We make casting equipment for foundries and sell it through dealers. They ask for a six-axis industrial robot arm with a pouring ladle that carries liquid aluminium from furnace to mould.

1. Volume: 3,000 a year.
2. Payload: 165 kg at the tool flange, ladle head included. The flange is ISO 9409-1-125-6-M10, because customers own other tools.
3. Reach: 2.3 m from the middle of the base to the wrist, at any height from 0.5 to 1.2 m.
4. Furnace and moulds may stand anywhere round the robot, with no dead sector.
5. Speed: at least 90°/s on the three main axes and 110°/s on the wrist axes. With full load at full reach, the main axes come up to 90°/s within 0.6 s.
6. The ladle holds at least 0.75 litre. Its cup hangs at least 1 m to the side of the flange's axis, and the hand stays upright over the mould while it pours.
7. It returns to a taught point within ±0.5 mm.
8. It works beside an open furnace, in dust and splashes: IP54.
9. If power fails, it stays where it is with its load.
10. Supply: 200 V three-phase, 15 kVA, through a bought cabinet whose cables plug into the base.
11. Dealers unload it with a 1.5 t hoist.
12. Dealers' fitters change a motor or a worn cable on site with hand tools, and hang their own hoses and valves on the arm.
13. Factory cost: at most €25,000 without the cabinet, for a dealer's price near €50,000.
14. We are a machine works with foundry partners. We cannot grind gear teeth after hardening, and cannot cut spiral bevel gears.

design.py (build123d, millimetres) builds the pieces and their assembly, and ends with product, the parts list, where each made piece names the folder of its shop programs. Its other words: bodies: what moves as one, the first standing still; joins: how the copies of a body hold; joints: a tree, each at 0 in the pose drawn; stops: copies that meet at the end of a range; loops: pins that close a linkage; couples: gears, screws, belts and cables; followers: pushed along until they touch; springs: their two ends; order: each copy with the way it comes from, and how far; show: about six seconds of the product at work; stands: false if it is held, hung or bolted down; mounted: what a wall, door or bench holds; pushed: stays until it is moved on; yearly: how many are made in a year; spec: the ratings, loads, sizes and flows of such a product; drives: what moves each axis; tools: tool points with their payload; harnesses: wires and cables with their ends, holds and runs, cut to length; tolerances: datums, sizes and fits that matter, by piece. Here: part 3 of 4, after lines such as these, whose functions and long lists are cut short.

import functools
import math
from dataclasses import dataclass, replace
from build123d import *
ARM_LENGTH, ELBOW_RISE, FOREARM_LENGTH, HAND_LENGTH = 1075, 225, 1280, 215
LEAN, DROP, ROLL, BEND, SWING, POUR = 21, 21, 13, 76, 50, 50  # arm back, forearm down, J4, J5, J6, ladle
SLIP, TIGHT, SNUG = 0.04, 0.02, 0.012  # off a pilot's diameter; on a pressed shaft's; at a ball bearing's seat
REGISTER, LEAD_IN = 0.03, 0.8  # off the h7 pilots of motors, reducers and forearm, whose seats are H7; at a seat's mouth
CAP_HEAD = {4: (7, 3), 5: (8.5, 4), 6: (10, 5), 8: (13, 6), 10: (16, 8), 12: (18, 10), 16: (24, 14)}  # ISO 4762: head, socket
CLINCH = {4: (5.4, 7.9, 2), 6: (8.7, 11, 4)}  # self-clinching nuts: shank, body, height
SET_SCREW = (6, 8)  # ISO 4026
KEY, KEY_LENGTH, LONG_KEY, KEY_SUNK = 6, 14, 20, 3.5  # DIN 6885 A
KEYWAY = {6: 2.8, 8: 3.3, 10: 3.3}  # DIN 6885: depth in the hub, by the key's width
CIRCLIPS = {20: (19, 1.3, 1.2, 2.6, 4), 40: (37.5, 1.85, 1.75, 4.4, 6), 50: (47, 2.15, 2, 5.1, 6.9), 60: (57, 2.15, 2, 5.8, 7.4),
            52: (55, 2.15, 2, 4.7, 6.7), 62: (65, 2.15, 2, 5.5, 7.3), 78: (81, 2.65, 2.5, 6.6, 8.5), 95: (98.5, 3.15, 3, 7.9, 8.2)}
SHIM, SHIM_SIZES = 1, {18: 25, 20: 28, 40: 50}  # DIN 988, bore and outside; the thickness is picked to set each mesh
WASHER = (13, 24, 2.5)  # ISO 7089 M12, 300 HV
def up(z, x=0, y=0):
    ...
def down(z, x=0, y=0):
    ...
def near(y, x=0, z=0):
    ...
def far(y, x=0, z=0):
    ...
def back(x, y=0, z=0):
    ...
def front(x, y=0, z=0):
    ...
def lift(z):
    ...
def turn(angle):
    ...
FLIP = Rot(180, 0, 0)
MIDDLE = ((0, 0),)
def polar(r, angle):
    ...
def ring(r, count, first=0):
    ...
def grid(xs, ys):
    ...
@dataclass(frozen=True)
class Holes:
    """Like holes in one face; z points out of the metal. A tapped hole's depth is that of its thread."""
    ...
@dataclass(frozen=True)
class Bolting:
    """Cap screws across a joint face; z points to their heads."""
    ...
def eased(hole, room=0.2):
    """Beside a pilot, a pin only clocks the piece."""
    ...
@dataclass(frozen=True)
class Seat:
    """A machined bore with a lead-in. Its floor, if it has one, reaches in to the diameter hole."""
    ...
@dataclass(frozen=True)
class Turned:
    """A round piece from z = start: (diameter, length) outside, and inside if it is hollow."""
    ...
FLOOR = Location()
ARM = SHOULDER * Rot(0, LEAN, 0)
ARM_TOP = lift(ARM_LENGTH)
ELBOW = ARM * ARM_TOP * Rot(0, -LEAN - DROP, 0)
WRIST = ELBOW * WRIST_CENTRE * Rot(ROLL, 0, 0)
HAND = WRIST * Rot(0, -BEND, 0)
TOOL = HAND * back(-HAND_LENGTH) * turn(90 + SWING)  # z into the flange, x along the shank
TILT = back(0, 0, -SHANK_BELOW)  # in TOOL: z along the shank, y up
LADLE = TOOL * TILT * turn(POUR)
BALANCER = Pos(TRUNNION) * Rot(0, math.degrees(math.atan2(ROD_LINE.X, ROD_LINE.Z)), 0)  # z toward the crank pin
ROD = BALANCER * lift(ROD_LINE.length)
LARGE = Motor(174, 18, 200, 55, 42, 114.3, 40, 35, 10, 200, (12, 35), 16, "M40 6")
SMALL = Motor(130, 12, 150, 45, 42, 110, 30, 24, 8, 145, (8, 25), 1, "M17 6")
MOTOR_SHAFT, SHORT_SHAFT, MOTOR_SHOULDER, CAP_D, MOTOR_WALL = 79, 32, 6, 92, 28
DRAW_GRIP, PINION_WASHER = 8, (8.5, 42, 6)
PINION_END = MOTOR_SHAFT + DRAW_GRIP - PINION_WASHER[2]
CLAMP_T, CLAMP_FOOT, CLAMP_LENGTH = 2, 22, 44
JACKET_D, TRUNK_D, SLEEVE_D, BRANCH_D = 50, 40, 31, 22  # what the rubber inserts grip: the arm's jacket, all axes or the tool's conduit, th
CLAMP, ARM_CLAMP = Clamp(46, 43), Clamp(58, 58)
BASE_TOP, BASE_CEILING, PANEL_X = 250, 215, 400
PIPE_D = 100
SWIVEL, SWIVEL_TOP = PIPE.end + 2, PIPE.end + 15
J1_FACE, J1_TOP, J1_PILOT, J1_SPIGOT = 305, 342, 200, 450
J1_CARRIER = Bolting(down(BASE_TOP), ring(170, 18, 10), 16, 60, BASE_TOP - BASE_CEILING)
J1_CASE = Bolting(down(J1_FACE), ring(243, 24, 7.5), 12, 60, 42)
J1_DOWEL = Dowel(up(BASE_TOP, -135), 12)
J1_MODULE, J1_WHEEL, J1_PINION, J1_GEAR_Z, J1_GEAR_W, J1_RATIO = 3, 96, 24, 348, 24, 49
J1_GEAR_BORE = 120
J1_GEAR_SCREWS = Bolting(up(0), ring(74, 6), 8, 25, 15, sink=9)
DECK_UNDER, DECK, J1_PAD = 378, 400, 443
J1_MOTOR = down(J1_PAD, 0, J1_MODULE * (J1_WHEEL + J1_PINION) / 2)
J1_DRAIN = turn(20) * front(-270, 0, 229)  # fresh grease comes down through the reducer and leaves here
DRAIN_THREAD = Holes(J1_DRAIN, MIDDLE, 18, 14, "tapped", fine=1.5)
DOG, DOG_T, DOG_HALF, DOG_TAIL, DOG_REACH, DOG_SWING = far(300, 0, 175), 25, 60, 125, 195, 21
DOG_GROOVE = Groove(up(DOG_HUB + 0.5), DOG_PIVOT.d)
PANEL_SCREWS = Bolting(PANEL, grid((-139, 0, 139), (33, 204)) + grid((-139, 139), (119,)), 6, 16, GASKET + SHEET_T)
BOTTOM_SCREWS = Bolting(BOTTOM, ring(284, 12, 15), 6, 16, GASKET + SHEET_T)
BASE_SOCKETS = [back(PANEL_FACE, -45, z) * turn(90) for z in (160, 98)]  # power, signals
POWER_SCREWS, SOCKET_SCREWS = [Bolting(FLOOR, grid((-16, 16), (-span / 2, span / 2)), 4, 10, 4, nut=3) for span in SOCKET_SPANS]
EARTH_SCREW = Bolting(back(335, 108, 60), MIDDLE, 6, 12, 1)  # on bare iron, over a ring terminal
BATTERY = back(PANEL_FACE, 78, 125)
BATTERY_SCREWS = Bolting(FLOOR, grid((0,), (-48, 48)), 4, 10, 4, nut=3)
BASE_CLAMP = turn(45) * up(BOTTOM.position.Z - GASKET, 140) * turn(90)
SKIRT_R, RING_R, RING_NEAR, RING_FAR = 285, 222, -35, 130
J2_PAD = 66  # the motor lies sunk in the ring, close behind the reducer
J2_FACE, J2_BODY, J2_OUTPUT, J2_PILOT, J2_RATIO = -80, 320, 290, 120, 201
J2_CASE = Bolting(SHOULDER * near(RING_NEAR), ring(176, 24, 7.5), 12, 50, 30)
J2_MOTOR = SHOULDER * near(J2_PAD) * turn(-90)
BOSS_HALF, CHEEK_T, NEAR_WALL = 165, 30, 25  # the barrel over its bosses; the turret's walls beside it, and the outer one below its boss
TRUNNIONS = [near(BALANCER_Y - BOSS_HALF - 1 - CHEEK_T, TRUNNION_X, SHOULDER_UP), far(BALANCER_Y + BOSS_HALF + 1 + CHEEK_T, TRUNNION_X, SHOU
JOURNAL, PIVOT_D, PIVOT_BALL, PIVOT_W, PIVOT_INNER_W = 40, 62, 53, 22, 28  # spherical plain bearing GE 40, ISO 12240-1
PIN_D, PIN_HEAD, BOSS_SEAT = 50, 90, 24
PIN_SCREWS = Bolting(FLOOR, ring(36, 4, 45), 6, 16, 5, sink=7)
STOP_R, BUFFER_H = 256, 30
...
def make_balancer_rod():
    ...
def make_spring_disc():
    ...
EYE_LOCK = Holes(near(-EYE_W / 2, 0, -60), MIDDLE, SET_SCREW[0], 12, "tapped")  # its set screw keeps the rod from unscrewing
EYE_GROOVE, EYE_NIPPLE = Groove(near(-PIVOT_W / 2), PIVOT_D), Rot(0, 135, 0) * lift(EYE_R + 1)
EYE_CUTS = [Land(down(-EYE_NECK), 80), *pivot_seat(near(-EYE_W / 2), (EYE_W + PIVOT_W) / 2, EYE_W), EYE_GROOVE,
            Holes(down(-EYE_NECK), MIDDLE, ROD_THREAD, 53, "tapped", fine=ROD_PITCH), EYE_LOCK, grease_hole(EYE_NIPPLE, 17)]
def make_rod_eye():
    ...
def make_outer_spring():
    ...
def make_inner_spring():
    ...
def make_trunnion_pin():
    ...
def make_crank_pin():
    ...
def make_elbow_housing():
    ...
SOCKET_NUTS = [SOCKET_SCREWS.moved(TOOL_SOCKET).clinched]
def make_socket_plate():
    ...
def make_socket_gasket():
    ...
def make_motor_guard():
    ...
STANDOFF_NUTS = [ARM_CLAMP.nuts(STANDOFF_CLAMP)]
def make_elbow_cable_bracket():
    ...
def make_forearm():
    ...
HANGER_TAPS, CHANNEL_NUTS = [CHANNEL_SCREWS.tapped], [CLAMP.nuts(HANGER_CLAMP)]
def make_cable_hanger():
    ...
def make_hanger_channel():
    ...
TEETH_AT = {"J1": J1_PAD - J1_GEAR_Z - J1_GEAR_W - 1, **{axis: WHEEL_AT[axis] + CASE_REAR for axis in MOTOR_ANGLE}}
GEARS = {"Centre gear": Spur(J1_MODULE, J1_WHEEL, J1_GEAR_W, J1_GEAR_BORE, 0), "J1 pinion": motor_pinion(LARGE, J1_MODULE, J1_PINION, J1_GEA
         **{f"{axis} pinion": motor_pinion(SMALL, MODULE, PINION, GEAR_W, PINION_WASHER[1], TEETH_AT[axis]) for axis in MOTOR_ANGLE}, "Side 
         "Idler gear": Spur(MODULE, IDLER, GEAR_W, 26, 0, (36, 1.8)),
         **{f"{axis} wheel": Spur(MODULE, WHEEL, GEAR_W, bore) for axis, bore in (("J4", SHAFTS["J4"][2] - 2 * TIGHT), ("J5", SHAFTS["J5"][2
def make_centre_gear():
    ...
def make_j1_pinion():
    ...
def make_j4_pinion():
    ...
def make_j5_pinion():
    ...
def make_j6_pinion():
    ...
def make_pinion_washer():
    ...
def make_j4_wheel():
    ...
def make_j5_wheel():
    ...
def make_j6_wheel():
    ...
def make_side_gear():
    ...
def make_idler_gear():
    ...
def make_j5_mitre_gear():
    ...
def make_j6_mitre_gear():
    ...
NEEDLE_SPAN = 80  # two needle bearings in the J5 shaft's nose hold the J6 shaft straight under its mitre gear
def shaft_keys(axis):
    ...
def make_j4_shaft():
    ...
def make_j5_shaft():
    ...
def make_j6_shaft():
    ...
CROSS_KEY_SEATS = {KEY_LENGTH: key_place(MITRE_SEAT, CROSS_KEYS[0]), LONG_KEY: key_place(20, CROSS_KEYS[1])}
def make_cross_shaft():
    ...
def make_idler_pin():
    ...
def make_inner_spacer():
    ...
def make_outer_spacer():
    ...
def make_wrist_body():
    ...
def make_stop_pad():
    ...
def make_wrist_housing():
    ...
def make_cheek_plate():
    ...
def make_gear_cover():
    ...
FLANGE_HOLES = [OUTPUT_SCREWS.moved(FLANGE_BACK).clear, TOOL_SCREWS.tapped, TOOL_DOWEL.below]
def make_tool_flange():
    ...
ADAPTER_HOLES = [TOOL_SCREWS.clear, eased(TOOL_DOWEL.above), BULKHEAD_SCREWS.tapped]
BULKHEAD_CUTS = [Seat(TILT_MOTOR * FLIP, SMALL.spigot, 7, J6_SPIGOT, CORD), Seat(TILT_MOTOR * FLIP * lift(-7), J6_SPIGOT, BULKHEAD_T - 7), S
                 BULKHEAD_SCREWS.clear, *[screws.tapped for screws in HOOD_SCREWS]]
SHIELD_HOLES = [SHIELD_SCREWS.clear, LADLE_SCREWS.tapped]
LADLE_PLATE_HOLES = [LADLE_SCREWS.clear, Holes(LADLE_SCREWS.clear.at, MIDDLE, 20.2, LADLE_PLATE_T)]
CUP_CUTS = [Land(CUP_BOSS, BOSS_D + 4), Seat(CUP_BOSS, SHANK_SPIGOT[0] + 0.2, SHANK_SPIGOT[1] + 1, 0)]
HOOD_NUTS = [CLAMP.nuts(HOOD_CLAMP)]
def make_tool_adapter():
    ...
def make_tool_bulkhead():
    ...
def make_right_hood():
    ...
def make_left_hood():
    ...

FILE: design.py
def make_heat_shield():
    return turned(SHIELD, *SHIELD_HOLES)


def make_ladle_plate():
    with BuildPart() as plate:
        w, h = LADLE_PLATE
        slab(up(SHIELD.end), oblong(-w / 2, w / 2, -h / 2, h / 2, 3), 0, LADLE_PLATE_T)
        machine(*LADLE_PLATE_HOLES)
    return plate.part


def make_ladle_shank():
    return turned(SHANK)


def drop(wall=0):
    """Ball and lip with the cone that touches both, that far inside the cup's skin."""
    lip = Vector(-LIP_OUT, 0, CUP_RIM)
    flare = math.degrees(math.asin((CUP_R - LIP_R) / lip.length))
    with BuildSketch() as half:
        with BuildLine():
            ball, tip = CenterArc((0, 0), CUP_R - wall, -90, 90 + flare), CenterArc((0, lip.length), LIP_R - wall, flare, 90 - flare)
            Line(ball @ 1, tip @ 0)
            Line(tip @ 1, ball @ 0)
        make_face()
    return Solid.revolve(Plane.XZ * half.face(), 360, Axis.Z).moved(Rot(0, -math.degrees(math.atan2(LIP_OUT, CUP_RIM)), 0))


def ladle_cup_casting():
    with BuildPart() as cup:
        add(drop())
        drum(CUP_BOSS, BOSS_D, -30, 0)
        add(drop(CUP_T), mode=Mode.SUBTRACT)
        split(bisect_by=Plane.XY.offset(CUP_RIM), keep=Keep.BOTTOM)
        fillet(cup.faces().filter_by(Plane.XY).edges(), 2.5)
    return cup.part


def make_ladle_cup():
    return finished(ladle_cup_casting(), CUP_CUTS)


# ================================================================ bought units
def octagon(across):
    return outline(ring(across / 2 / math.cos(math.pi / 8), 8, 22.5), 6)


def motor_stator(m):
    with BuildPart() as stator:
        half = m.square / 2
        slab(FLOOR, oblong(-half, half, -half, half, 14), -m.flange, 0)
        slab(FLOOR, octagon(m.square - 2), -m.stator, -m.flange)
        spun(FLOOR, Turned(-1, ((m.spigot - REGISTER, 6),)).profile)
        drum(m.sockets[0], 46 if m is LARGE else 30, -20, 0)
        drum(FLOOR, 0.6 * m.square + 1.5, 14 - m.stator, -m.flange - 9, mode=Mode.SUBTRACT)
        drum(FLOOR, m.shaft + 0.08, -m.stator, 15 - m.stator, mode=Mode.SUBTRACT)
        drum(FLOOR, m.journal + 0.08, -m.flange - 10, 5, mode=Mode.SUBTRACT)
        machine(m.screws(FLOOR).clear)
    return stator.part


def draw_bolt(shaft, reach=0):
    """Holds a pinion, or an input gear that ends at reach, on a motor's shaft."""
    return Bolting(up(shaft), MIDDLE, 8, 20, DRAW_GRIP, sink=max(reach - shaft - DRAW_GRIP, 0))


def motor_rotor(m, shaft=MOTOR_SHAFT):
    with BuildPart() as rotor:
        spun(FLOOR, Turned(-m.stator - m.brake + 5, ((m.shaft, m.brake + 9.2), (0.6 * m.square, m.stator - m.flange - 23.4), (m.journal, m.flange + 9.2 + MOTOR_SHOULDER),
                                                     (m.shaft, shaft - MOTOR_SHOULDER))).profile)
        slab(back(0, 0, shaft / 2 + 3), key_form(m.key, shaft - 12), 0, m.shaft / 2 + KEYWAY[m.key] - 0.3)
        machine(draw_bolt(shaft).tapped)
    return rotor.part


def motor_brake(m):
    with BuildPart() as brake:
        slab(FLOOR, octagon(m.square - 6), -m.stator - m.brake, -m.stator, edge=2)
        drum(FLOOR, m.shaft + 1, -m.stator - m.brake + 3, -m.stator, mode=Mode.SUBTRACT)
    return brake.part


def motor_encoder(m):
    with BuildPart() as cap:
        top = -m.stator - m.brake
        spun(FLOOR, [(0, top), (CAP_D / 2, top), (CAP_D / 2 - 2, top - m.cap, 8), (0, top - m.cap)])
        drum(m.sockets[1], 18, -20, 0)
    return cap.part


def reducer_part(place, corners, *cuts):
    """Case or carrier of a cycloidal reducer; discs, cranks, main bearings and lip seal lie undrawn between them."""
    with BuildPart() as part:
        spun(place, corners)
        machine(*cuts)
    return part.part


def pilot(d, z0, z1):
    """Corners of a spigot from its root at z0 to its chamfered end at z1."""
    r = (d - REGISTER) / 2
    return [(r, z0), (r, z1 - math.copysign(1, z1 - z0)), (r - 1, z1)]


def j1_reducer_case():
    low = J1_FACE - J1_CASE.grip
    return reducer_part(FLOOR, [(200.05, low), (260, low), (260, J1_FACE), *pilot(J1_SPIGOT, J1_FACE, J1_TOP + 3), (88.05, J1_TOP + 3), (88.05, J1_TOP + 0.05), (200.05, J1_TOP + 0.05),
                                (200.05, 320), (185.05, 320), (185.05, 290), (200.05, 290)], J1_CASE.clear)


def j1_reducer_carrier():
    return reducer_part(FLOOR, [(56, BASE_TOP - 5), *pilot(J1_PILOT, BASE_TOP, BASE_TOP - 5)[::-1], (200, BASE_TOP), (200, 289.95), (185, 289.95), (185, 320.05), (200, 320.05), (200, J1_TOP), (94.05, J1_TOP), (94.05, 315), (56, 315)],
                        J1_CARRIER.tapped, eased(J1_DOWEL.above, 0.4))


def j1_reducer_input():
    return reducer_part(FLOOR, [(54, 315.05), (94, 315.05), (94, J1_TOP), (88, J1_TOP), (88, J1_GEAR_Z), *pilot(J1_GEAR_BORE, J1_GEAR_Z, J1_GEAR_Z + 10), (54, J1_GEAR_Z + 10)], J1_GEAR_SCREWS.moved(up(J1_GEAR_Z)).tapped)


def main_reducer_case(screws, flange, body, output, depth):
    r = output / 2 + 0.05
    return reducer_part(screws.at, [(r, screws.grip), (flange / 2, screws.grip), (flange / 2, 0), *pilot(body, 0, -depth), (r, -depth), (r, -35), (r - 15, -35), (r - 15, -5), (r, -5)], screws.clear)


def main_reducer_carrier(place, output, spigot, face, depth, *cuts):
    r = output / 2
    return reducer_part(place, [(12, face + 6), *pilot(spigot, face, face + 6)[::-1], (r, face), (r, -4.95), (r - 15, -4.95), (r - 15, -35.05), (r, -35.05), (r, -depth), (29, -depth), (29, 31), (12, 31)], *cuts)


def input_gear(m, shaft, length, d=56):
    """A reducer's input gear, bored and keyed for its motor."""
    with BuildPart() as gear:
        spun(FLOOR, Turned(7, ((d, length - 7),)).profile)
        drum(FLOOR, m.shaft, 0, shaft, mode=Mode.SUBTRACT)
        keyway(m.shaft, m.key, 0, shaft)
        machine(draw_bolt(shaft, length).clear)
    return gear.part


def j4_reducer_case():
    return reducer_part(J4_CASE.at, [(60.05, J4_CASE.grip), (97, J4_CASE.grip), (97, 0), *pilot(J4_BODY, 0, -8), (60.05, -8)], J4_CASE.clear)


def j4_reducer_carrier():
    rear, step = FOREARM_LENGTH - NOSE + 8, FOREARM_LENGTH - NOSE - J4_CASE.grip - 0.05
    return reducer_part(back(0), [(24, WRIST_FACE - 5), *pilot(WRIST_PILOT, WRIST_FACE, WRIST_FACE - 5)[::-1], (81, WRIST_FACE), (81, step), (60, step), (60, rear), (38.05, rear), (38.05, 246), (24, 246)],
                        WRIST_SCREWS.tapped, WRIST_DOWEL.below)


def j4_reducer_input():
    with BuildPart() as sleeve:
        _, end, d, _ = SHAFTS["J4"]
        r = d / 2 - TIGHT
        spun(FLOOR, [(r, NOSE - 8), (38, NOSE - 8), (38, end + 4 - J4_FLOAT), (24, end + 4 - J4_FLOAT), (24, end), (r, end)])
        keyway(d, KEY, NOSE - 8, end)
    return sleeve.part


def j5_reducer_case():
    return reducer_part(far(0), [(30, WRIST_SIDE - 6), *pilot(J5_SPIGOT, WRIST_SIDE, WRIST_SIDE - 6)[::-1], (98, WRIST_SIDE), (98, 76), (92, 78), (92, J5_FACE - 3), (78.05, J5_FACE - 3), (78.05, 86), (25.05, 86), (25.05, WRIST_SIDE), (30, WRIST_SIDE)], J5_CASE.tapped)


def j5_reducer_carrier():
    return reducer_part(far(0), [(5, 86.05), (78, 86.05), (78, J5_FACE), *pilot(J5_PILOT, J5_FACE, J5_FACE + 5), (5, J5_FACE + 5)], CHEEK_HUB.tapped)


def input_shaft(mitre, start, key, d, end):
    """A reducer's input shaft, with a keyed seat and a shoulder for its mitre gear and shim."""
    seat, shoulder = round(mitre[5]), mitre[3] + SHIM
    with BuildPart() as shaft:
        spun(FLOOR, Turned(start, ((seat, shoulder - start), (d, end - shoulder))).profile)
        slab(key, key_form(), 0, KEY, mode=Mode.SUBTRACT)
    return shaft.part


def j6_reducer_case():
    return reducer_part(FLOOR, [(17.05, -6), *pilot(J6_SPIGOT, 0, -6)[::-1], (95, 0), (95, J6_CASE.grip), (78.5, J6_CASE.grip), (78.5, J6_LENGTH - 1), (74.05, J6_LENGTH - 1), (74.05, 12), (17.05, 12)], J6_CASE.clear)


def j6_reducer_carrier():
    return reducer_part(FLOOR, [(0, 26), (17.5, 26), (17.5, 12.05), (74, 12.05), (74, J6_LENGTH), *pilot(J6_PILOT, J6_LENGTH, J6_LENGTH + 8), (0, J6_LENGTH + 8)], J6_CARRIER.tapped)


@functools.cache
def bearing_ring(name, outer):
    d, outside, width = BEARINGS[name]
    split = d + (outside - d) * 0.62  # the balls are drawn with the inner ring
    r, seat = split / 2 + 0.02 * outer, (outside if outer else d) / 2
    with BuildPart() as part:
        spun(FLOOR, [(seat, 0, 0.5), (r, 0), (r, 0.25 * width), (r + 0.12 * width, width / 2), (r, 0.75 * width), (r, width), (seat, width, 0.5)])
    return part.part


@functools.cache
def needle_bearing(name, cup):
    d, outside, width = NEEDLES[name]
    r, big = d / 2, outside / 2
    with BuildPart() as part:
        if cup:
            spun(FLOOR, [(r + 0.6, 0), (big, 0, 0.5), (big, width, 0.5), (r + 0.6, width), (r + 0.6, width - 1), (big - 1, width - 1), (big - 1, 1), (r + 0.6, 1)])
        else:
            spun(FLOOR, [(r + 0.01, 1.05), (big - 1.02, 1.05), (big - 1.02, width - 1.05), (r + 0.01, width - 1.05)])
    return part.part


@functools.cache
def pivot_ring(outer):
    with BuildPart() as part:
        if outer:
            drum(FLOOR, PIVOT_D, -PIVOT_W / 2, PIVOT_W / 2, edge=1)
            Sphere(PIVOT_BALL / 2 + 0.03, mode=Mode.SUBTRACT)
        else:
            Sphere(PIVOT_BALL / 2)
            spun(FLOOR, grid((JOURNAL / 2,), (-PIVOT_INNER_W / 2, PIVOT_INNER_W / 2)) + grid((PIVOT_D / 2,), (PIVOT_INNER_W / 2, -PIVOT_INNER_W / 2)), Mode.INTERSECT)
    return part.part


@functools.cache
def flat_ring(bore, outside, t):
    with BuildPart() as part:
        spun(FLOOR, [(bore / 2, 0), (outside / 2, 0), (outside / 2, t), (bore / 2, t)])
    return part.part


def shaft_seal(d, outside, width):
    with BuildPart() as seal:
        r, big = d / 2 - 0.2, outside / 2
        spun(FLOOR, [(r + 1.5, 0), (big, 0), (big, width), (big - 1.5, width), (big - 1.5, 2), (r + 3, 2), (r + 2.5, width - 1), (r, width - 1.5), (r, width - 2.5)])
    return seal.part


@functools.cache
def cable_insert(bore, size=CLAMP):
    with BuildPart() as insert:
        slab(near(0), oblong(-size.w / 2, size.w / 2, 0, size.h + 0.5, 3.5), -CLAMP_LENGTH / 2 - 1, CLAMP_LENGTH / 2 + 1)
        drum(near(0, 0, size.h / 2), bore, -CLAMP_LENGTH, CLAMP_LENGTH, mode=Mode.SUBTRACT)
    return insert.part


def pipe_boot():
    r, neck = BEARINGS["6818"][0] / 2 + 0.3, TRUNK_D / 2
    with BuildPart() as boot:
        spun(FLOOR, [(r - 3, -12), (r, -12), (r, 0), (PIPE_D / 2, 0), (PIPE_D / 2, 3), (neck + 2, 16), (neck + 2, 20), (neck, 20), (neck, 14), (r - 3, 3)])
    return boot.part


GLAND_LENGTH = 26


def cable_gland():
    with BuildPart() as gland:
        spun(FLOOR, [(0, -9), (BOX_GLAND.d / 2, -9), (BOX_GLAND.d / 2, 0), (11.5, 0), (11.5, GLAND_LENGTH, 4), (0, GLAND_LENGTH)])
        for z0, z1 in ((0, 4), (10, 20)):
            slab(FLOOR, outline(ring(24 / math.sqrt(3), 6)), z0, z1)
        drum(FLOOR, 13, -9, GLAND_LENGTH, mode=Mode.SUBTRACT)
    return gland.part


@functools.cache
def cap_screw(d, length):
    head, socket = CAP_HEAD[d]
    with BuildPart() as screw:
        spun(FLOOR, [(0, -length), (d / 2, -length), (d / 2, 0), (head / 2, 0), (head / 2, 0.9 * d), (head / 2 - 0.1 * d, d), (0, d)])
        slab(FLOOR, outline(ring(socket / math.sqrt(3), 6)), 0.45 * d, d, mode=Mode.SUBTRACT)
    return screw.part


def rod_nut():
    with BuildPart() as nut:
        slab(FLOOR, outline(ring(46 / math.sqrt(3), 6)), 0, ROD_THREAD)
        drum(FLOOR, ROD_THREAD, 0, ROD_THREAD, mode=Mode.SUBTRACT)
    return nut.part


def set_screw():
    d, length = SET_SCREW
    with BuildPart() as screw:
        spun(FLOOR, [(0, -length), (0.4 * d, -length), (d / 2, 0.1 * d - length), (d / 2, 0), (0, 0)])
        slab(FLOOR, outline(ring(d / 2 / math.sqrt(3), 6)), -3, 0, mode=Mode.SUBTRACT)
    return screw.part


@functools.cache
def clinch_nut(d):
    shank, body, height = CLINCH[d]
    with BuildPart() as nut:
        spun(FLOOR, [(d / 2, -0.9), (shank / 2, -0.9), (shank / 2, 0), (body / 2, 0), (body / 2, height), (d / 2, height)])
    return nut.part


@functools.cache
def circlip(size):
    d, _, t, breadth, lug = CIRCLIPS[size]
    r, out = d / 2, 1 if d < size else -1
    with BuildPart() as clip:
        with BuildSketch():
            larger, smaller = [Pos(-out * 0.2 * breadth, 0) * disc_form(d + out * 1.6 * breadth), disc_form(d)][::out]
            add(larger)
            add(smaller, mode=Mode.SUBTRACT)
            add(sector(*sorted((r + out, r + out * lug)), -26, 26))
            add(sector(r - lug - 1, r + lug + 1, -6, 6), mode=Mode.SUBTRACT)
            with Locations(*[polar(r + out * 0.6 * lug, angle) for angle in (-16, 16)]):
                Circle(1, mode=Mode.SUBTRACT)
        extrude(amount=t)
    return clip.part


@functools.cache
def o_ring(bore, cord):
    with BuildPart() as seal:
        Torus((bore + cord) / 2, cord / 2)
    return seal.part


def parallel_key(length=KEY_LENGTH):
    with BuildPart() as key:
        slab(FLOOR, key_form(KEY, length), 0, KEY)
    return key.part


def buffer(d, height, stud, length):
    with BuildPart() as rubber:
        spun(FLOOR, [(0, -length), (stud / 2, -length), (stud / 2, 0), (d / 2, 0), (d / 2, height, 3), (0, height)])
    return rubber.part


def grease_nipple():
    with BuildPart() as nipple:
        spun(FLOOR, [(0, -5.5), (5, -5.5), (5, 1), (2.5, 4), (2.2, 6.5), (3.25, 8), (2, 10.5), (0, 10.5)])
        slab(FLOOR, outline(ring(11 / math.sqrt(3), 6)), 0, 3)
    return nipple.part


def screw_plug(d=10, length=8, socket=5):
    with BuildPart() as plug:
        drum(FLOOR, d, -length, 0)
        slab(FLOOR, outline(ring(socket / math.sqrt(3), 6)), -length / 2, 0, mode=Mode.SUBTRACT)
    return plug.part


SOCKET_OUT, SOCKET_IN, HOOD_H, PLUG_INSERT, FITTING_H = 28, 20, 45, 8, 28
GLAND, LATCH = up(HOOD_H + FITTING_H), back(0, 0, 10)


def panel_socket(bolting):
    half = bolting.spots[-1][1]
    with BuildPart() as socket:
        slab(FLOOR, oblong(-21.5, 21.5, -half - 5, half + 5, 4), 0, 4)
        slab(FLOOR, oblong(-21, 21, 5.5 - half, half - 5.5, 5), 4, SOCKET_OUT)
        slab(FLOOR, oblong(-17, 17, 9.5 - half, half - 9.5, 3), -SOCKET_IN, 0)
        for side in (1, -1):  # latches
            slab(near(0), outline([(side * x, z) for x, z in ((20, 6), (22.8, 6), (22.8, SOCKET_OUT + 20), (21.6, SOCKET_OUT + 20), (21.6, 9), (20, 9))]), -9, 9)
        drum(lift(SOCKET_OUT) * LATCH, 8.2, -24, 24, mode=Mode.SUBTRACT)
        machine(bolting.clear)
    return socket.part


def hood_plug():
    with BuildPart() as plug:
        slab(back(0), outline([(-36.5, 0, 4), (36.5, 0, 4), (36.5, 26, 12), (24, HOOD_H, 8), (-24, HOOD_H, 8), (-36.5, 26, 12)]), -21.5, 21.5, edge=3)
        drum(LATCH, 8, -22.3, 22.3)
        slab(GLAND, outline(ring(41 / math.sqrt(3), 6, 30)), -FITTING_H, 6 - FITTING_H)
        drum(GLAND, TRUNK_D + 8, 6 - FITTING_H, 0, edge=3)
        drum(FLOOR, 30, PLUG_INSERT, HOOD_H + FITTING_H, mode=Mode.SUBTRACT)
        drum(GLAND, TRUNK_D, 8 - FITTING_H, 0, mode=Mode.SUBTRACT)  # the fitting grips the conduit's end
    return plug.part


def battery_box():
    with BuildPart() as box:
        slab(FLOOR, oblong(-44, 44, -55, 55, 6), 0, 4)
        slab(FLOOR, oblong(-39, 39, -39, 39, 6), -62, 12, edge=2)
        machine(BATTERY_SCREWS.clear)
    return box.part


# ================================================================ where the copies stand
J1_PINION_TURN = 180 / J1_PINION
SHAFT = dict.fromkeys(SHAFTS, ELBOW * SHAFT_LINE * turn(-ROLL))  # the three wheels' teeth line up, so that the pinions slide in
MOTOR = {"J1": J1_MOTOR, "J2": J2_MOTOR, "J3": ELBOW * J3_MOTOR, **{axis: ELBOW * place for axis, place in WRIST_MOTORS.items()}, "ladle": TOOL * TILT_MOTOR}
MAIN_AXES, WRIST_AXES = ("J1", "J2", "J3"), ("J4", "J5", "J6")
SMALL_AXES = (*WRIST_AXES, "ladle")
PINIONS = {axis: ELBOW * line * turn(meshing(-ROLL, WHEEL, PINION, MOTOR_ANGLE[axis])) for axis, line in MOTOR_LINE.items()}
ROTOR = {**MOTOR, "J1": J1_MOTOR * turn(J1_PINION_TURN), **{axis: place * lift(-CASE_REAR) for axis, place in PINIONS.items()}}
APEX = lift(FOREARM_LENGTH) * FLIP
CROSS = [WRIST * CROSS_LINES[0], HAND * CROSS_LINES[1] * turn(-BEND)]
IDLER_LINE = HAND * near(0, IDLER_X) * turn(meshing(-BEND, SIDE_GEAR, IDLER, 180))
J5_INPUT = WRIST * far(0)
LADLE_HUB = LADLE * turn(PLATE_TURN)
J6_INPUT = HAND * front(2 * IDLER_X) * turn(BEND)
J6_REDUCER, J6_OUTPUT, TILT_REDUCER = HAND * front(-J6_SEAT), TOOL * FLANGE_BACK * lift(-J6_LENGTH), TOOL * TILT * lift(TILT_SEAT)
SMALL_NEEDLES = [SHAFT["J5"] * lift(SHAFTS["J5"][0] + 1), SHAFT["J5"] * lift(SHAFTS["J5"][1] - 17), IDLER_LINE * lift(SIDE_GEARS - 0.9)]
SMALL_NEEDLES += [SMALL_NEEDLES[1] * lift(-NEEDLE_SPAN)]
TUBE_NEEDLE = SHAFT["J4"] * lift(SHAFTS["J4"][0] + 1)
PIVOTS = [*[BALANCER * side(sense * (BOSS_HALF - BOSS_SEAT + PIVOT_W / 2)) for side, sense in ((near, -1), (far, 1))], ROD * near(0)]
CROSS_BEARINGS = [line * lift(z) for line in CROSS for z in CROSS_BEARING_AT]
THRUST_BEARINGS = [SHAFT["J6"] * APEX * lift(SMALL_MITRE[3] + SHIM), SHAFT["J6"] * lift(WHEEL_AT["J6"] + GEAR_W + SHIM)]  # z toward the J5 shaft
CROSS_BODIES = list(zip(("first cross shaft", "second cross shaft"), CROSS))
J5_INPUT_KEY = key_place(SHAFTS["J5"][2], 48)
KEYS = [*[(f"{axis} shaft", SHAFT[axis] * place) for axis in WRIST_AXES for place in shaft_keys(axis)], *[(body, line * CROSS_KEY_SEATS[KEY_LENGTH]) for body, line in CROSS_BODIES],
        ("J5 input", J5_INPUT * J5_INPUT_KEY), ("J6 input", J6_INPUT * CROSS_KEY_SEATS[KEY_LENGTH])]
LONG_KEYS = [(body, line * CROSS_KEY_SEATS[LONG_KEY]) for body, line in CROSS_BODIES]
GROOVES = [("base", DOG, DOG_GROOVE), ("rod", ROD, EYE_GROOVE), ("elbow", ELBOW, ROOT_GROOVE), ("hand", HAND, SUPPORT_GROOVE), ("wrist", WRIST, CROSS_GROOVES[0]), ("hand", HAND, CROSS_GROOVES[1]),
           *[(body, line, SIDE_GEAR_GROOVE) for body, line in CROSS_BODIES], *[(f"{axis} shaft", SHAFT[axis], groove) for axis in WRIST_AXES for groove in SHAFT_GROOVES[axis]]]
CLIPS = {f"Circlip {size}": [(body, frame * groove.at) for body, frame, groove in GROOVES if groove.size == size] for size in CIRCLIPS}
SHIMS = {"Shim 18": [(body, line * lift(SMALL_MITRE[3])) for body, line in (*CROSS_BODIES, ("J6 input", J6_INPUT))], "Shim 20": [("J6 shaft", place * lift(-SHIM)) for place in THRUST_BEARINGS],
         "Shim 40": [(body, line * lift(LARGE_MITRE[3])) for body, line in (("J5 shaft", SHAFT["J5"] * APEX), ("J5 input", J5_INPUT))]}
WASHERS = [("elbow", ELBOW * ROOT_SCREWS.clear.at * Pos(*spot)) for spot in ROOT_SCREWS.spots]
CLAMPS = {"base": ("base", BASE_CLAMP), "riser": ("turret", RISER_CLAMP), "bridge": ("turret", BRIDGE_CLAMP), "deck": ("turret", DECK_CLAMP),
          "arm foot": ("lower arm", ARM * ARM_CLAMPS[0]), "arm head": ("lower arm", ARM * ARM_CLAMPS[1]), "bracket": ("elbow", ELBOW * STANDOFF_CLAMP),
          "case": ("elbow", ELBOW * CASE_CLAMP), "low": ("elbow", ELBOW * LOW_CLAMP), "hanger": ("elbow", ELBOW * HANGER_CLAMP), "hood": ("flange", TOOL * HOOD_CLAMP)}
TOOL_PLUG = ELBOW * TOOL_SOCKET * lift(SOCKET_OUT)
GRIPS = {"Jacket insert": ("deck", "arm foot", "arm head", "bracket"), "Trunk insert": ("base", "riser", "hanger", "hood"), "Sleeve insert": ("bridge", "case"), "Branch insert": ("low",)}
STRAPPED = {"Arm clamp": GRIPS["Jacket insert"], "Cable clamp": [name for name in CLAMPS if name not in GRIPS["Jacket insert"]]}
STRAPS = {piece: [CLAMPS[name] for name in names] for piece, names in STRAPPED.items()}
CLAMP_SIZE = {name: ARM_CLAMP if name in STRAPPED["Arm clamp"] else CLAMP for name in CLAMPS}
INSERTS = {insert: [CLAMPS[name] for name in names] for insert, names in GRIPS.items()}

NIPPLES = [*[("turret", place) for place in TURRET_NIPPLES], *[("elbow", ELBOW * place) for place in (*ELBOW_NIPPLES, J4_PORTS[0])],
           *[("barrel", BALANCER * place) for place in (*BOSS_NIPPLES, BUSH_NIPPLE)], ("rod", ROD * EYE_NIPPLE)]
PLUGS = [*[("hand", HAND * COVER_PLUGS.at * Pos(*spot)) for spot in COVER_PLUGS.spots], ("lower arm", ARM * J2_OUTLET), ("elbow", ELBOW * CASE_OUTLET), ("lower arm", ARM * J3_OUTLET),
         *[("wrist", WRIST * place * lift(-0.5)) for place in WRIST_PLUGS], ("hand", HAND * CHEEK_OUTSIDE * lift(-2)), ("elbow", ELBOW * J4_PORTS[1]), ("hand", HAND * J6_OUTLET)]
INPUTS = {"J2": (MOTOR_SHAFT, J2_PAD - RING_NEAR + 30), "J3": (MOTOR_SHAFT, ELBOW_FAR - ELBOW_NEAR + 30), "ladle": (SHORT_SHAFT, BULKHEAD_T + 25)}  # where shaft and input gear end
PINION_AT = {axis: ROTOR[axis] * lift(station) for axis, station in TEETH_AT.items()}
PINION_WASHERS = [(f"{axis} rotor", ROTOR[axis] * lift(PINION_END)) for axis in TEETH_AT]
EYE_SCREW = ROD * EYE_LOCK.at * lift((ROD_THREAD - EYE_W) / 2 + SET_SCREW[1])
CLINCHED = {"Connector panel-1": ("base", FLOOR, PANEL_NUTS), "Cable bridge-1": ("turret", FLOOR, BRIDGE_NUTS), "Elbow cable bracket-1": ("elbow", ELBOW, STANDOFF_NUTS), "Left hood-1": ("flange", TOOL, HOOD_NUTS),
            "Bottom cover-1": ("base", FLOOR, BOTTOM_NUTS), "Socket plate-1": ("elbow", ELBOW, SOCKET_NUTS), "Riser bracket-1": ("turret", FLOOR, RISER_NUTS), "Hanger channel-1": ("elbow", ELBOW, CHANNEL_NUTS)}
NUTS = {f"Clinch nut M{d}": [(body, frame * cut.at * Pos(*spot, -cut.depth) * FLIP, sheet) for sheet, (body, frame, cuts) in CLINCHED.items() for cut in cuts if cut.d == shank for spot in cut.spots]
        for d, (shank, _, _) in CLINCH.items()}
HOUSINGS = {"Base-1": ("base", FLOOR, BASE_CUTS), "Turret-1": ("turret", FLOOR, TURRET_CUTS), "Elbow housing-1": ("elbow", ELBOW, ELBOW_CUTS), "Forearm-1": ("elbow", ELBOW, FOREARM_CUTS),
            "Wrist body-1": ("wrist", WRIST, WRIST_CUTS), "Wrist housing-1": ("hand", HAND, HAND_CUTS), "Tool bulkhead-1": ("flange", TOOL, BULKHEAD_CUTS),
            "Lower arm-1": ("lower arm", ARM, ARM_CUTS), "Cheek plate-1": ("hand", HAND, CHEEK_CUTS)}
SEALED = [((round(cut.d), cut.cord), (body, frame * cut.at * lift(-0.4 * cut.cord), housing)) for housing, (body, frame, cuts) in HOUSINGS.items() for cut in cuts if isinstance(cut, Seat) and cut.cord]
CORDS = dict(size for size, _ in SEALED)
O_RINGS = {f"O-ring {bore}": [where for size, where in SEALED if size[0] == bore] for bore in CORDS}
DOWELS = {"Large dowel": [("base", FLOOR, J1_DOWEL), ("lower arm", ARM, J2_DOWEL), ("lower arm", ARM, J3_DOWEL)],
          "Dowel": [("elbow", ELBOW, ROOT_DOWEL), ("flange", TOOL, TOOL_DOWEL)], "Small dowel": [("wrist", WRIST, WRIST_DOWEL)]}
SCREWS = {
    "J1 carrier screw": [("base", FLOOR, J1_CARRIER)], "J1 case screw": [("turret", FLOOR, J1_CASE)], "Centre gear screw": [("centre gear", up(J1_GEAR_Z), J1_GEAR_SCREWS)],
    "Main motor screw": [(body, MOTOR[axis], LARGE.screws(FLOOR)) for body, axis in zip(("turret", "turret", "elbow"), MAIN_AXES)],
    "Wrist motor screw": [("flange" if axis == "ladle" else "elbow", MOTOR[axis], SMALL.screws(FLOOR)) for axis in SMALL_AXES],
    "Case screw": [("turret", FLOOR, J2_CASE), ("elbow", ELBOW, J3_CASE)],
    "J2 hub screw": [("lower arm", ARM, J2_HUB)], "J2 large hub screw": [("lower arm", ARM, J2_HUB_LARGE)],
    "J3 hub screw": [("lower arm", ARM, J3_HUB)], "J3 large hub screw": [("lower arm", ARM, J3_HUB_LARGE)],
    "Pin screw": [*[("turret", place, PIN_SCREWS) for place in TRUNNIONS], ("lower arm", ARM * CRANK_PIN, PIN_SCREWS)],
    "Balancer screw": [("barrel", BALANCER, PLATE_SCREWS)], "Forearm screw": [("elbow", ELBOW, ROOT_SCREWS)], "J4 case screw": [("elbow", ELBOW, J4_CASE)],
    "Wrist screw": [("wrist", WRIST, WRIST_SCREWS)], "J5 case screw": [("wrist", WRIST, J5_CASE)], "Cheek screw": [("hand", HAND, CHEEK_HUB), ("hand", HAND, CHEEK_ROW)],
    "Gear cover screw": [("hand", HAND, COVER_SCREWS)], "J6 case screw": [("hand", J6_REDUCER, J6_CASE), ("flange", TOOL, TILT_CASE)],
    "Output screw": [("flange", TOOL * FLANGE_BACK, OUTPUT_SCREWS), ("ladle", LADLE_HUB, SHIELD_SCREWS)],
    "Tool screw": [("flange", TOOL, TOOL_SCREWS)], "Bulkhead screw": [("flange", TOOL, BULKHEAD_SCREWS)], "Ladle screw": [("ladle", LADLE_HUB, LADLE_SCREWS)],
    "Cover screw": [("turret", FLOOR, BRIDGE_SCREWS), ("barrel", BALANCER, REAR_COVER_SCREWS), ("lower arm", ARM, ARM_COVER_SCREWS),
                    ("elbow", ELBOW, STANDOFF_SCREWS), *[("flange", TOOL, screws) for screws in HOOD_SCREWS], ("turret", FLOOR, RISER_SCREWS), *[("lower arm", ARM * place, TIE_SCREWS) for place in TIE_PLATES]],
    "Bracket screw": [("elbow", ELBOW, GUARD_SCREWS), ("elbow", ELBOW, HANGER_SCREWS), ("base", FLOOR, PANEL_SCREWS), ("base", FLOOR, BOTTOM_SCREWS), ("elbow", ELBOW, SOCKET_PLATE_SCREWS)],
    "Earth screw": [("base", FLOOR, EARTH_SCREW)],
    "Draw bolt": [(f"{axis} rotor", ROTOR[axis], draw_bolt(*INPUTS.get(axis, [MOTOR_SHAFT]))) for axis in MOTOR],
    "Clamp screw": [*[(body, place, CLAMP_SIZE[name].screws) for name, (body, place) in CLAMPS.items()], ("elbow", ELBOW, CHANNEL_SCREWS)],
    "Socket screw": [("base", *unit) for unit in PANEL_UNITS], "Tool socket screw": [("elbow", ELBOW * TOOL_SOCKET, SOCKET_SCREWS)],
}


def screws(name):
    return [frame * b.at * Pos(x, y, b.grip) * cap_screw(b.d, b.length) for _, frame, b in SCREWS[name] for x, y in b.spots]


def clinch_nuts(d):
    return [place * clinch_nut(d) for _, place, _ in NUTS[f"Clinch nut M{d}"]]


def o_rings(bore):
    return [place * o_ring(bore, CORDS[bore]) for _, place, _ in O_RINGS[f"O-ring {bore}"]]


def circlips(size):
    return [place * circlip(size) for _, place in CLIPS[f"Circlip {size}"]]


def shims(bore):
    return [place * flat_ring(bore + SLIP, SHIM_SIZES[bore], SHIM) for _, place in SHIMS[f"Shim {bore}"]]


def dowels(name):
    d = DOWELS[name][0][2].d
    pin = turned(Turned(0, ((d, 2 * d),), edge=d / 10))
    return [frame * dowel.at * lift(-d) * pin for _, frame, dowel in DOWELS[name]]


if __name__ == "__main__":
    large = [part(LARGE) for part in (motor_stator, motor_rotor, motor_brake, motor_encoder)]
    small = [part(SMALL) for part in (motor_stator, motor_rotor, motor_brake, motor_encoder)]
    clamp, tie_plate, pinion_washer, side_gear, cross_shaft = make_cable_clamp(), make_tie_plate(), make_pinion_washer(), make_side_gear(), make_cross_shaft()
    large_mitre, small_mitre, trunnion_pin, key, nipple, socket = make_j5_mitre_gear(), make_j6_mitre_gear(), make_trunnion_pin(), parallel_key(), grease_nipple(), panel_socket(SOCKET_SCREWS)
    plug, long_key, pad, arm_clamp = screw_plug(), parallel_key(LONG_KEY), make_stop_pad(), make_arm_clamp()
    cheek_dowel = turned(Turned(-CHEEK_DOWEL_LENGTH, ((CHEEK_DOWELS.d + SNUG, CHEEK_DOWEL_LENGTH),), edge=1), Holes(FLOOR, MIDDLE, 6, 12, "tapped", False))
    assembly = Compound(children=[
        FLOOR * make_base(),  # Base-1
        FLOOR * make_cable_pipe(),  # Cable pipe-1
        DOG * make_stop_dog(),  # Stop dog-1
        DOG * make_stop_pin(),  # Stop pin-1
        FLOOR * make_bottom_cover(),  # Bottom cover-1
        FLOOR * make_bottom_gasket(),  # Bottom gasket-1
        FLOOR * make_panel_gasket(),  # Panel gasket-1
        up(SWIVEL) * bearing_ring("6818", True),  # 6818 outer ring-1
        up(SWIVEL) * bearing_ring("6818", False),  # 6818 inner ring-1
        up(SWIVEL_TOP) * pipe_boot(),  # Pipe boot-1
        FLOOR * make_connector_panel(),  # Connector panel-1
        BASE_SOCKETS[0] * panel_socket(POWER_SCREWS),  # Power socket-1
        *[place * socket for place in (BASE_SOCKETS[1], ELBOW * TOOL_SOCKET)],  # Panel socket
        TOOL_PLUG * hood_plug(),  # Tool plug-1
        BATTERY * battery_box(),  # Battery box-1
        FLOOR * j1_reducer_case(),  # J1 reducer case-1
        FLOOR * j1_reducer_carrier(),  # J1 reducer carrier-1
        FLOOR * j1_reducer_input(),  # J1 reducer input-1
        up(J1_GEAR_Z) * make_centre_gear(),  # Centre gear-1
        PINION_AT["J1"] * make_j1_pinion(),  # J1 pinion-1
        FLOOR * make_turret(),  # Turret-1
        down(DECK_UNDER + 13) * shaft_seal(PIPE_D, 120, 12),  # Pipe seal-1
        FLOOR * make_cable_bridge(),  # Cable bridge-1
        FLOOR * make_riser_bracket(),  # Riser bracket-1
        *[place * buffer(50, BUFFER_H, 10, 28) for place in J2_BUFFERS],  # J2 buffer
        *[MOTOR[axis] * large[0] for axis in MAIN_AXES],  # Main motor stator
        *[ROTOR[axis] * large[1] for axis in MAIN_AXES],  # Main motor rotor
        *[MOTOR[axis] * large[2] for axis in MAIN_AXES],  # Main motor brake
        *[MOTOR[axis] * large[3] for axis in MAIN_AXES],  # Main motor encoder
        FLOOR * main_reducer_case(J2_CASE, 380, J2_BODY, J2_OUTPUT, 62),  # J2 reducer case-1
        ARM * main_reducer_carrier(near(RING_NEAR), J2_OUTPUT, J2_PILOT, RING_NEAR - J2_FACE, 62, J2_HUB.tapped, J2_HUB_LARGE.tapped, eased(J2_DOWEL.below)),  # J2 reducer carrier-1
        MOTOR["J2"] * input_gear(LARGE, *INPUTS["J2"]),  # J2 reducer input-1
        ARM * make_lower_arm(),  # Lower arm-1
        ARM * make_arm_cable_cover(),  # Arm cable cover-1
        *[ARM * place * tie_plate for place in TIE_PLATES],  # Tie plate
        BALANCER * make_balancer_barrel(),  # Balancer barrel-1
        BALANCER * make_balancer_plate(),  # Balancer plate-1
        BALANCER * make_balancer_cover(),  # Balancer cover-1
        BALANCER * make_guide_bush(),  # Guide bush-1
        BALANCER * lift(GUIDE_BUSH.end - WIPER[2]) * shaft_seal(*WIPER),  # Rod wiper-1
        ROD * make_balancer_rod(),  # Balancer rod-1
        ROD * make_rod_eye(),  # Rod eye-1
        ROD * make_spring_disc(),  # Spring disc-1
        ROD * down(DISC_AT - DISC_T) * rod_nut(),  # Rod nut-1
        ROD * lift(SPRING_SEAT) * make_outer_spring(),  # Outer spring-1
        ROD * lift(SPRING_SEAT) * make_inner_spring(),  # Inner spring-1
        *[place * trunnion_pin for place in TRUNNIONS],  # Trunnion pin
        ARM * CRANK_PIN * make_crank_pin(),  # Crank pin-1
        *[place * pivot_ring(True) for place in PIVOTS],  # GE40 outer ring
        *[place * pivot_ring(False) for place in PIVOTS],  # GE40 inner ring
        ELBOW * main_reducer_case(J3_CASE, 326, J3_BODY, J3_OUTPUT, 52),  # J3 reducer case-1
        ARM * main_reducer_carrier(ARM_TOP * near(ELBOW_NEAR), J3_OUTPUT, J3_PILOT, ELBOW_NEAR - J3_FACE, 52, J3_HUB.tapped, J3_HUB_LARGE.tapped, eased(J3_DOWEL.below)),  # J3 reducer carrier-1
        MOTOR["J3"] * input_gear(LARGE, *INPUTS["J3"]),  # J3 reducer input-1
        ELBOW * make_elbow_housing(),  # Elbow housing-1
        *[ELBOW * place * buffer(40, BUFFER_H, 8, 23) for place in J3_BUFFERS],  # J3 buffer
        ELBOW * make_socket_plate(),  # Socket plate-1
        ELBOW * make_socket_gasket(),  # Socket gasket-1
        ELBOW * BOX_GLAND.at * cable_gland(),  # Cable gland-1
        ELBOW * make_motor_guard(),  # Motor guard-1
        ELBOW * make_elbow_cable_bracket(),  # Elbow cable bracket-1
        *[MOTOR[axis] * small[0] for axis in SMALL_AXES],  # Wrist motor stator
        *[ROTOR[axis] * small[1] for axis in WRIST_AXES],  # Wrist motor rotor
        ROTOR["ladle"] * motor_rotor(SMALL, SHORT_SHAFT),  # Ladle motor rotor-1
        *[MOTOR[axis] * small[2] for axis in SMALL_AXES],  # Wrist motor brake
        *[MOTOR[axis] * small[3] for axis in SMALL_AXES],  # Wrist motor encoder
        PINION_AT["J4"] * make_j4_pinion(),  # J4 pinion-1
        PINION_AT["J5"] * make_j5_pinion(),  # J5 pinion-1
        PINION_AT["J6"] * make_j6_pinion(),  # J6 pinion-1
        *[place * pinion_washer for _, place in PINION_WASHERS],  # Pinion washer
        SHAFT["J4"] * lift(WHEEL_AT["J4"]) * make_j4_wheel(),  # J4 wheel-1
        SHAFT["J5"] * lift(WHEEL_AT["J5"]) * make_j5_wheel(),  # J5 wheel-1
        SHAFT["J6"] * lift(WHEEL_AT["J6"]) * make_j6_wheel(),  # J6 wheel-1
        SHAFT["J4"] * make_j4_shaft(),  # J4 shaft-1
        SHAFT["J5"] * make_j5_shaft(),  # J5 shaft-1
        SHAFT["J6"] * make_j6_shaft(),  # J6 shaft-1
        *[place * key for _, place in KEYS],  # Key
        *[place * long_key for _, place in LONG_KEYS],  # Long key
        ELBOW * make_forearm(),  # Forearm-1
        ELBOW * SHAFT_LINE * lift(NOSE_WALL - NOSE_SEAL[2]) * shaft_seal(*NOSE_SEAL),  # J4 seal-1
        *[place * flat_ring(*WASHER) for _, place in WASHERS],  # Washer
        *[place * flat_ring(THRUST[0] + SLIP, THRUST[1], THRUST[2] - 1.02) for place in THRUST_BEARINGS],  # AXK2035 needles
        *[place * lift(THRUST[2] - 1) * flat_ring(THRUST[0] + 0.2, THRUST[1], 1) for place in THRUST_BEARINGS],  # AXK2035 washer
        ELBOW * make_cable_hanger(),  # Cable hanger-1
        ELBOW * make_hanger_channel(),  # Hanger channel-1
        SHAFT["J4"] * lift(ROOT_BEARING) * bearing_ring("6012", True),  # 6012 outer ring-1
        SHAFT["J4"] * lift(ROOT_BEARING) * bearing_ring("6012", False),  # 6012 inner ring-1
        TUBE_NEEDLE * needle_bearing("HK4020", True),  # HK4020 cup-1
        TUBE_NEEDLE * needle_bearing("HK4020", False),  # HK4020 needles-1
        *[place * needle_bearing("HK2016", True) for place in SMALL_NEEDLES],  # HK2016 cup
        *[place * needle_bearing("HK2016", False) for place in SMALL_NEEDLES],  # HK2016 needles
        ELBOW * j4_reducer_case(),  # J4 reducer case-1
        WRIST * j4_reducer_carrier(),  # J4 reducer carrier-1
        SHAFT["J4"] * j4_reducer_input(),  # J4 reducer input-1
        WRIST * make_wrist_body(),  # Wrist body-1
        WRIST * back(NECK_BEARING) * bearing_ring("6208", True),  # 6208 outer ring-1
        WRIST * back(NECK_BEARING) * bearing_ring("6208", False),  # 6208 inner ring-1
        *[place * large_mitre for place in (SHAFT["J5"] * APEX, J5_INPUT)],  # J5 mitre gear
        *[place * small_mitre for place in (SHAFT["J6"] * APEX, *CROSS, J6_INPUT)],  # J6 mitre gear
        WRIST * j5_reducer_case(),  # J5 reducer case-1
        HAND * j5_reducer_carrier(),  # J5 reducer carrier-1
        J5_INPUT * input_shaft(LARGE_MITRE, 32, J5_INPUT_KEY, 50, 85),  # J5 reducer input-1
        *[line * cross_shaft for line in CROSS],  # Cross shaft
        *[line * lift(SIDE_GEARS) * side_gear for line in CROSS],  # Side gear
        HAND * near(-J5_SUPPORT) * bearing_ring("6812", True),  # 6812 outer ring-1
        HAND * near(-J5_SUPPORT) * bearing_ring("6812", False),  # 6812 inner ring-1
        *[place * bearing_ring("6304", True) for place in CROSS_BEARINGS],  # 6304 outer ring
        *[place * bearing_ring("6304", False) for place in CROSS_BEARINGS],  # 6304 inner ring
        HAND * near(0.5 + J5_SEAL[2] - J5_SUPPORT) * shaft_seal(*J5_SEAL),  # J5 seal-1
        *[WRIST * place * pad for place in STOP_PADS],  # Stop pad
        IDLER_LINE * lift(SIDE_GEARS) * make_idler_gear(),  # Idler gear-1
        IDLER_LINE * make_idler_pin(),  # Idler pin-1
        HAND * make_wrist_housing(),  # Wrist housing-1
        HAND * make_cheek_plate(),  # Cheek plate-1
        *[HAND * CHEEK_OUTSIDE * Pos(*spot) * cheek_dowel for spot in CHEEK_DOWELS.spots],  # Cheek dowel
        HAND * make_gear_cover(),  # Gear cover-1
        WRIST * back(0) * make_inner_spacer(),  # Inner spacer-1
        WRIST * back(0) * make_outer_spacer(),  # Outer spacer-1
        *circlips(20),  # Circlip 20
        *circlips(40),  # Circlip 40
        *circlips(50),  # Circlip 50
        *circlips(52),  # Circlip 52
        *circlips(60),  # Circlip 60
        *circlips(62),  # Circlip 62
        *circlips(78),  # Circlip 78
        *circlips(95),  # Circlip 95
        *shims(18),  # Shim 18
        *shims(20),  # Shim 20
        *shims(40),  # Shim 40
        J6_REDUCER * j6_reducer_case(),  # J6 reducer case-1
        J6_OUTPUT * j6_reducer_carrier(),  # J6 reducer carrier-1

        J6_INPUT * input_shaft(SMALL_MITRE, SMALL_MITRE[2], CROSS_KEY_SEATS[KEY_LENGTH], 34, J6_SEAT + 2 * IDLER_X + 25.9),  # J6 reducer input-1
        TOOL * make_tool_flange(),  # Tool flange-1
        TOOL * make_tool_adapter(),  # Tool adapter-1
        TOOL * make_tool_bulkhead(),  # Tool bulkhead-1
        TOOL * make_right_hood(),  # Right hood-1
        TOOL * make_left_hood(),  # Left hood-1
        TILT_REDUCER * j6_reducer_case(),  # Ladle reducer case-1
        LADLE_HUB * SHIELD_SCREWS.at * lift(-J6_LENGTH) * j6_reducer_carrier(),  # Ladle reducer carrier-1
        MOTOR["ladle"] * input_gear(SMALL, *INPUTS["ladle"], 34),  # Ladle reducer input-1
        LADLE_HUB * make_heat_shield(),  # Heat shield-1
        LADLE_HUB * make_ladle_plate(),  # Ladle plate-1
        LADLE * make_ladle_shank(),  # Ladle shank-1
        LADLE * CUP * make_ladle_cup(),  # Ladle cup-1
        *[place * clamp for _, place in STRAPS["Cable clamp"]],  # Cable clamp
        *[place * arm_clamp for _, place in STRAPS["Arm clamp"]],  # Arm clamp
        *[place * cable_insert(JACKET_D, ARM_CLAMP) for _, place in INSERTS["Jacket insert"]],  # Jacket insert
        *[place * cable_insert(SLEEVE_D) for _, place in INSERTS["Sleeve insert"]],  # Sleeve insert
        *[place * cable_insert(TRUNK_D) for _, place in INSERTS["Trunk insert"]],  # Trunk insert
        *[place * cable_insert(BRANCH_D) for _, place in INSERTS["Branch insert"]],  # Branch insert
        *[place * nipple for _, place in NIPPLES],  # Grease nipple
        *[place * plug for _, place in PLUGS],  # Grease plug
        J1_DRAIN * screw_plug(DRAIN_THREAD.d, 10, 8),  # Drain plug-1
        *o_rings(54),  # O-ring 54
        *o_rings(60),  # O-ring 60
        *o_rings(78),  # O-ring 78
        *o_rings(84),  # O-ring 84
        *o_rings(100),  # O-ring 100
        *o_rings(110),  # O-ring 110
        *o_rings(114),  # O-ring 114
        *o_rings(120),  # O-ring 120
        *o_rings(140),  # O-ring 140
        *o_rings(160),  # O-ring 160
        *o_rings(200),  # O-ring 200
        *o_rings(270),  # O-ring 270
        *o_rings(320),  # O-ring 320
        *o_rings(450),  # O-ring 450
        *clinch_nuts(4),  # Clinch nut M4
        *clinch_nuts(6),  # Clinch nut M6
        EYE_SCREW * set_screw(),  # Set screw-1
        *dowels("Large dowel"),  # Large dowel
        *dowels("Dowel"),  # Dowel
        *dowels("Small dowel"),  # Small dowel
        *screws("J1 carrier screw"),  # J1 carrier screw
        *screws("J1 case screw"),  # J1 case screw
        *screws("Centre gear screw"),  # Centre gear screw
        *screws("Main motor screw"),  # Main motor screw
        *screws("Wrist motor screw"),  # Wrist motor screw
        *screws("Case screw"),  # Case screw
        *screws("J2 hub screw"),  # J2 hub screw
        *screws("J2 large hub screw"),  # J2 large hub screw
        *screws("J3 hub screw"),  # J3 hub screw
        *screws("J3 large hub screw"),  # J3 large hub screw
        *screws("Pin screw"),  # Pin screw
        *screws("Balancer screw"),  # Balancer screw
        *screws("Forearm screw"),  # Forearm screw
        *screws("J4 case screw"),  # J4 case screw
        *screws("Wrist screw"),  # Wrist screw
        *screws("J5 case screw"),  # J5 case screw
        *screws("Cheek screw"),  # Cheek screw
        *screws("Gear cover screw"),  # Gear cover screw
        *screws("J6 case screw"),  # J6 case screw
        *screws("Output screw"),  # Output screw
        *screws("Tool screw"),  # Tool screw
        *screws("Bulkhead screw"),  # Bulkhead screw
        *screws("Ladle screw"),  # Ladle screw
        *screws("Cover screw"),  # Cover screw
        *screws("Bracket screw"),  # Bracket screw
        *screws("Earth screw"),  # Earth screw
        *screws("Draw bolt"),  # Draw bolt
        *screws("Clamp screw"),  # Clamp screw
        *screws("Socket screw"),  # Socket screw
        *screws("Tool socket screw"),  # Tool socket screw
    ])


# ================================================================ the product
def copies(name, *numbers):
    return [f"{name}-{n}" for n in numbers]


def firsts(*names):
    return [f"{name}-1" for name in names]


def carried(copy, kinds):
    """The nuts or O-rings that sit in a piece, with their places."""
    return [(f"{name}-{n}", place) for name, sets in kinds.items() for n, (_, place, host) in enumerate(sets, 1) if host == copy]


def screw_set(name, index):
    counts = [len(b.spots) for _, _, b in SCREWS[name]]
    return copies(name, *range(sum(counts[:index]) + 1, sum(counts[:index + 1]) + 1))


def motor_copies(axis):
    """Stator, brake, encoder and rotor."""
    size, n = ("Main", MAIN_AXES.index(axis) + 1) if axis in MAIN_AXES else ("Wrist", SMALL_AXES.index(axis) + 1)
    return [*[f"{size} motor {part}-{n}" for part in ("stator", "brake", "encoder")], "Ladle motor rotor-1" if axis == "ladle" else f"{size} motor rotor-{n}"]


def rings(name, n=1):
    return [f"{name} {part}-{n}" for part in (("cup", "needles") if name in NEEDLES else ("washer", "needles") if name == "AXK2035" else ("outer ring", "inner ring"))]


def reducer(axis, parts=("case", "carrier", "input")):
    return [f"{axis} reducer {part}-1" for part in parts]


def threads(*cuts):
    return [thread for cut in cuts if isinstance(cut, Holes) for thread in cut.threads]


def stud(d, pitch, z0, z1):
    return {"male": True, "d": d, "pitch": pitch, "from": [0, 0, z0], "to": [0, 0, z1]}


YELLOW, BLACK, BRIGHT = "#e3b414 paint", "blackened steel", "ground steel"
IRON, ALLOY, SHEET, GEAR_STEEL, STAINLESS = "ductile iron", "aluminium A356", "mild steel S235", "case-hardening steel 16MnCr5", "stainless steel 304"
MADE = [
    ("cast iron", "#3c4044 paint", {"Base": BASE_CUTS}),
    (IRON, YELLOW, {"Turret": TURRET_CUTS, "Lower arm": ARM_CUTS, "Balancer barrel": BARREL_CUTS, "Balancer plate": PLATE_CUTS, "Wrist body": WRIST_CUTS, "Wrist housing": HAND_CUTS, "Cheek plate": CHEEK_CUTS}),
    (IRON, BLACK, {"Spring disc": ()}),
    (ALLOY, YELLOW, {"Elbow housing": ELBOW_CUTS, "Forearm": FOREARM_CUTS}),  # the foundry heat-treats both to T6
    ("aluminium 6061-T6", YELLOW, {"Gear cover": [COVER_PLUGS]}),
    (SHEET, YELLOW, {"Cable bridge": (), "Riser bracket": (), "Tie plate": (), "Arm cable cover": (), "Balancer cover": (), "Motor guard": (), "Elbow cable bracket": (), "Socket plate": (), "Cable hanger": HANGER_TAPS, "Hanger channel": ()}),
    ("steel DC01", YELLOW, {"Cable clamp": (), "Arm clamp": ()}),
    (SHEET, "#3c4044 paint", {"Connector panel": (), "Bottom cover": ()}), ("structural steel S355", "#3c4044 paint", {"Stop dog": ()}), ("alloy steel 42CrMo4", BLACK, {"Stop pin": (), "Pinion washer": ()}),
    ("foam", "black rubber", {"Panel gasket": (), "Bottom gasket": (), "Socket gasket": ()}), ("rubber NBR", "black rubber", {"Stop pad": ()}),
    (SHEET, "#7a4636 paint", {"Right hood": (), "Left hood": ()}),
    (SHEET, "#59626a paint", {"Heat shield": SHIELD_HOLES}),
    (SHEET, BLACK, {"Tool adapter": ADAPTER_HOLES, "Tool bulkhead": BULKHEAD_CUTS}),
    ("steel C45", BLACK, {"Cable pipe": (), "Rod eye": EYE_CUTS, "Inner spacer": (), "Outer spacer": (), "Tool flange": FLANGE_HOLES}),
    (GEAR_STEEL, BLACK, {"Trunnion pin": (), "Crank pin": ()}),
    (GEAR_STEEL, BRIGHT, {**dict.fromkeys(GEARS, ()), "Idler pin": ()}),
    ("alloy steel 42CrMo4", BRIGHT, {"Cross shaft": (), "Balancer rod": ()}),
    ("hardened shaft steel", BRIGHT, {"J4 shaft": (), "J5 shaft": (), "J6 shaft": ()}),
    (GEAR_STEEL, BRIGHT, {"J5 mitre gear": (), "J6 mitre gear": ()}),
    ("phosphor bronze", "bronze", {"Guide bush": ()}),
    ("spring steel", "spring steel", dict.fromkeys(SPRINGS, ())),
    (STAINLESS, "#b8996a", {"Ladle plate": ()}), (STAINLESS, "#7d4a34", {"Ladle shank": ()}), (STAINLESS, "#ecc27c", {"Ladle cup": ()}),
]
pieces = {name: {"folder": name.lower().replace(" ", "_"), "material": material, "finish": finish, "threads": threads(*cuts)} for material, finish, kinds in MADE for name, cuts in kinds.items()}
pieces["Balancer rod"]["threads"] = [stud(ROD_THREAD, ROD_PITCH, z, z + ROD_END) for z in (BALANCER_ROD.start, BALANCER_ROD.end - ROD_END)]


def buy(name, what, finish, grams, tapped=(), material="steel", **flags):
    pieces[name] = {"bought": what, "material": material, "finish": finish, "grams": grams, "threads": list(tapped), **flags}


# N m at standstill, and top speed; the kW are reached at 1430 and 3000 rpm.
MAIN_MOTOR = "AC servo motor 4.5 kW 200 V, 30 N m, 4000 rpm, with brake 35 N m and absolute encoder"
WRIST_MOTOR = "AC servo motor 2.5 kW 200 V, 8 N m, 4000 rpm, with brake 12 N m and absolute encoder"
for size, what, masses in (("Main", MAIN_MOTOR, (16000, 7500, 5000, 500)), ("Wrist", WRIST_MOTOR, (5200, 2400, 2000, 400))):
    for part, finish, grams in zip(("stator", "rotor", "brake", "encoder"), ("black paint", BRIGHT, "black paint", "#c0281e plastic"), masses):
        buy(f"{size} motor {part}", what, finish, grams, draw_bolt(MOTOR_SHAFT).tapped.threads * (part == "rotor"))
buy("Ladle motor rotor", WRIST_MOTOR, BRIGHT, 2300, draw_bolt(SHORT_SHAFT).tapped.threads)
for axis, what, masses, taps in (
        ("J1", f"hollow cycloidal reducer {J1_RATIO}:1, 4900 N m", (39000, 62000, 4000), ([J1_CARRIER], [J1_GEAR_SCREWS.moved(up(J1_GEAR_Z))])),
        ("J2", f"cycloidal reducer {J2_RATIO}:1, 4400 N m", (18000, 46000, 1700), ([J2_HUB, J2_HUB_LARGE], [])),
        ("J3", f"cycloidal reducer {J3_RATIO}:1, 3700 N m", (12000, 30000, 1600), ([J3_HUB, J3_HUB_LARGE], [])),
        ("J4", f"hollow cycloidal reducer {J4_RATIO}:1, 980 N m", (6000, 6500, 650), ([WRIST_SCREWS], [])),
        ("J5", f"cycloidal reducer {J5_RATIO}:1, 980 N m", (7000, 4500, 500), ([CHEEK_HUB], [])),
        ("J6", f"cycloidal reducer {J6_RATIO}:1, 590 N m", (4000, 3500, 350), ([J6_CARRIER], [])),
        ("Ladle", f"cycloidal reducer {J6_RATIO}:1, 590 N m, for a motor shaft", (4000, 3500, 170), ([J6_CARRIER], []))):
    for part, grams, sets in zip(("case", "carrier", "input"), masses, ([J5_CASE] * (axis == "J5"), *taps)):
        buy(f"{axis} reducer {part}", what + ", with angular-contact main bearings and lip seal", BRIGHT if part == "input" else BLACK, grams, threads(*[b.tapped for b in sets]))
for name, grams in (("6012", 420), ("6208", 370), ("6812", 104), ("6818", 285), ("6304", 145), ("HK2016", 19), ("HK4020", 46)):
    kind = "sealed needle roller bearing" if name in NEEDLES else {"6012": "sealed C4 ball bearing", "6818": "sealed ball bearing"}.get(name, "ball bearing")  # lip seals (2RS) close the gaps between the nested shafts
    for copy in rings(name):
        buy(copy[:-2], "{} {}, {} x {} x {}".format(kind, name, *{**BEARINGS, **NEEDLES}[name]), BRIGHT, grams / 2, material="bearing steel 100Cr6")
for copy in rings("GE40"):
    buy(copy[:-2], "sealed spherical plain bearing GE40ES-2RS, 40 x 62 x 28, with grease groove and holes, 100 kN", BLACK, 160, material="bearing steel 100Cr6")
for copy, grams in zip(rings("AXK2035"), (5, 10)):
    buy(copy[:-2], "needle thrust bearing AXK2035 with two AS washers, 20 x 35 x 4", BRIGHT, grams, material="bearing steel 100Cr6")
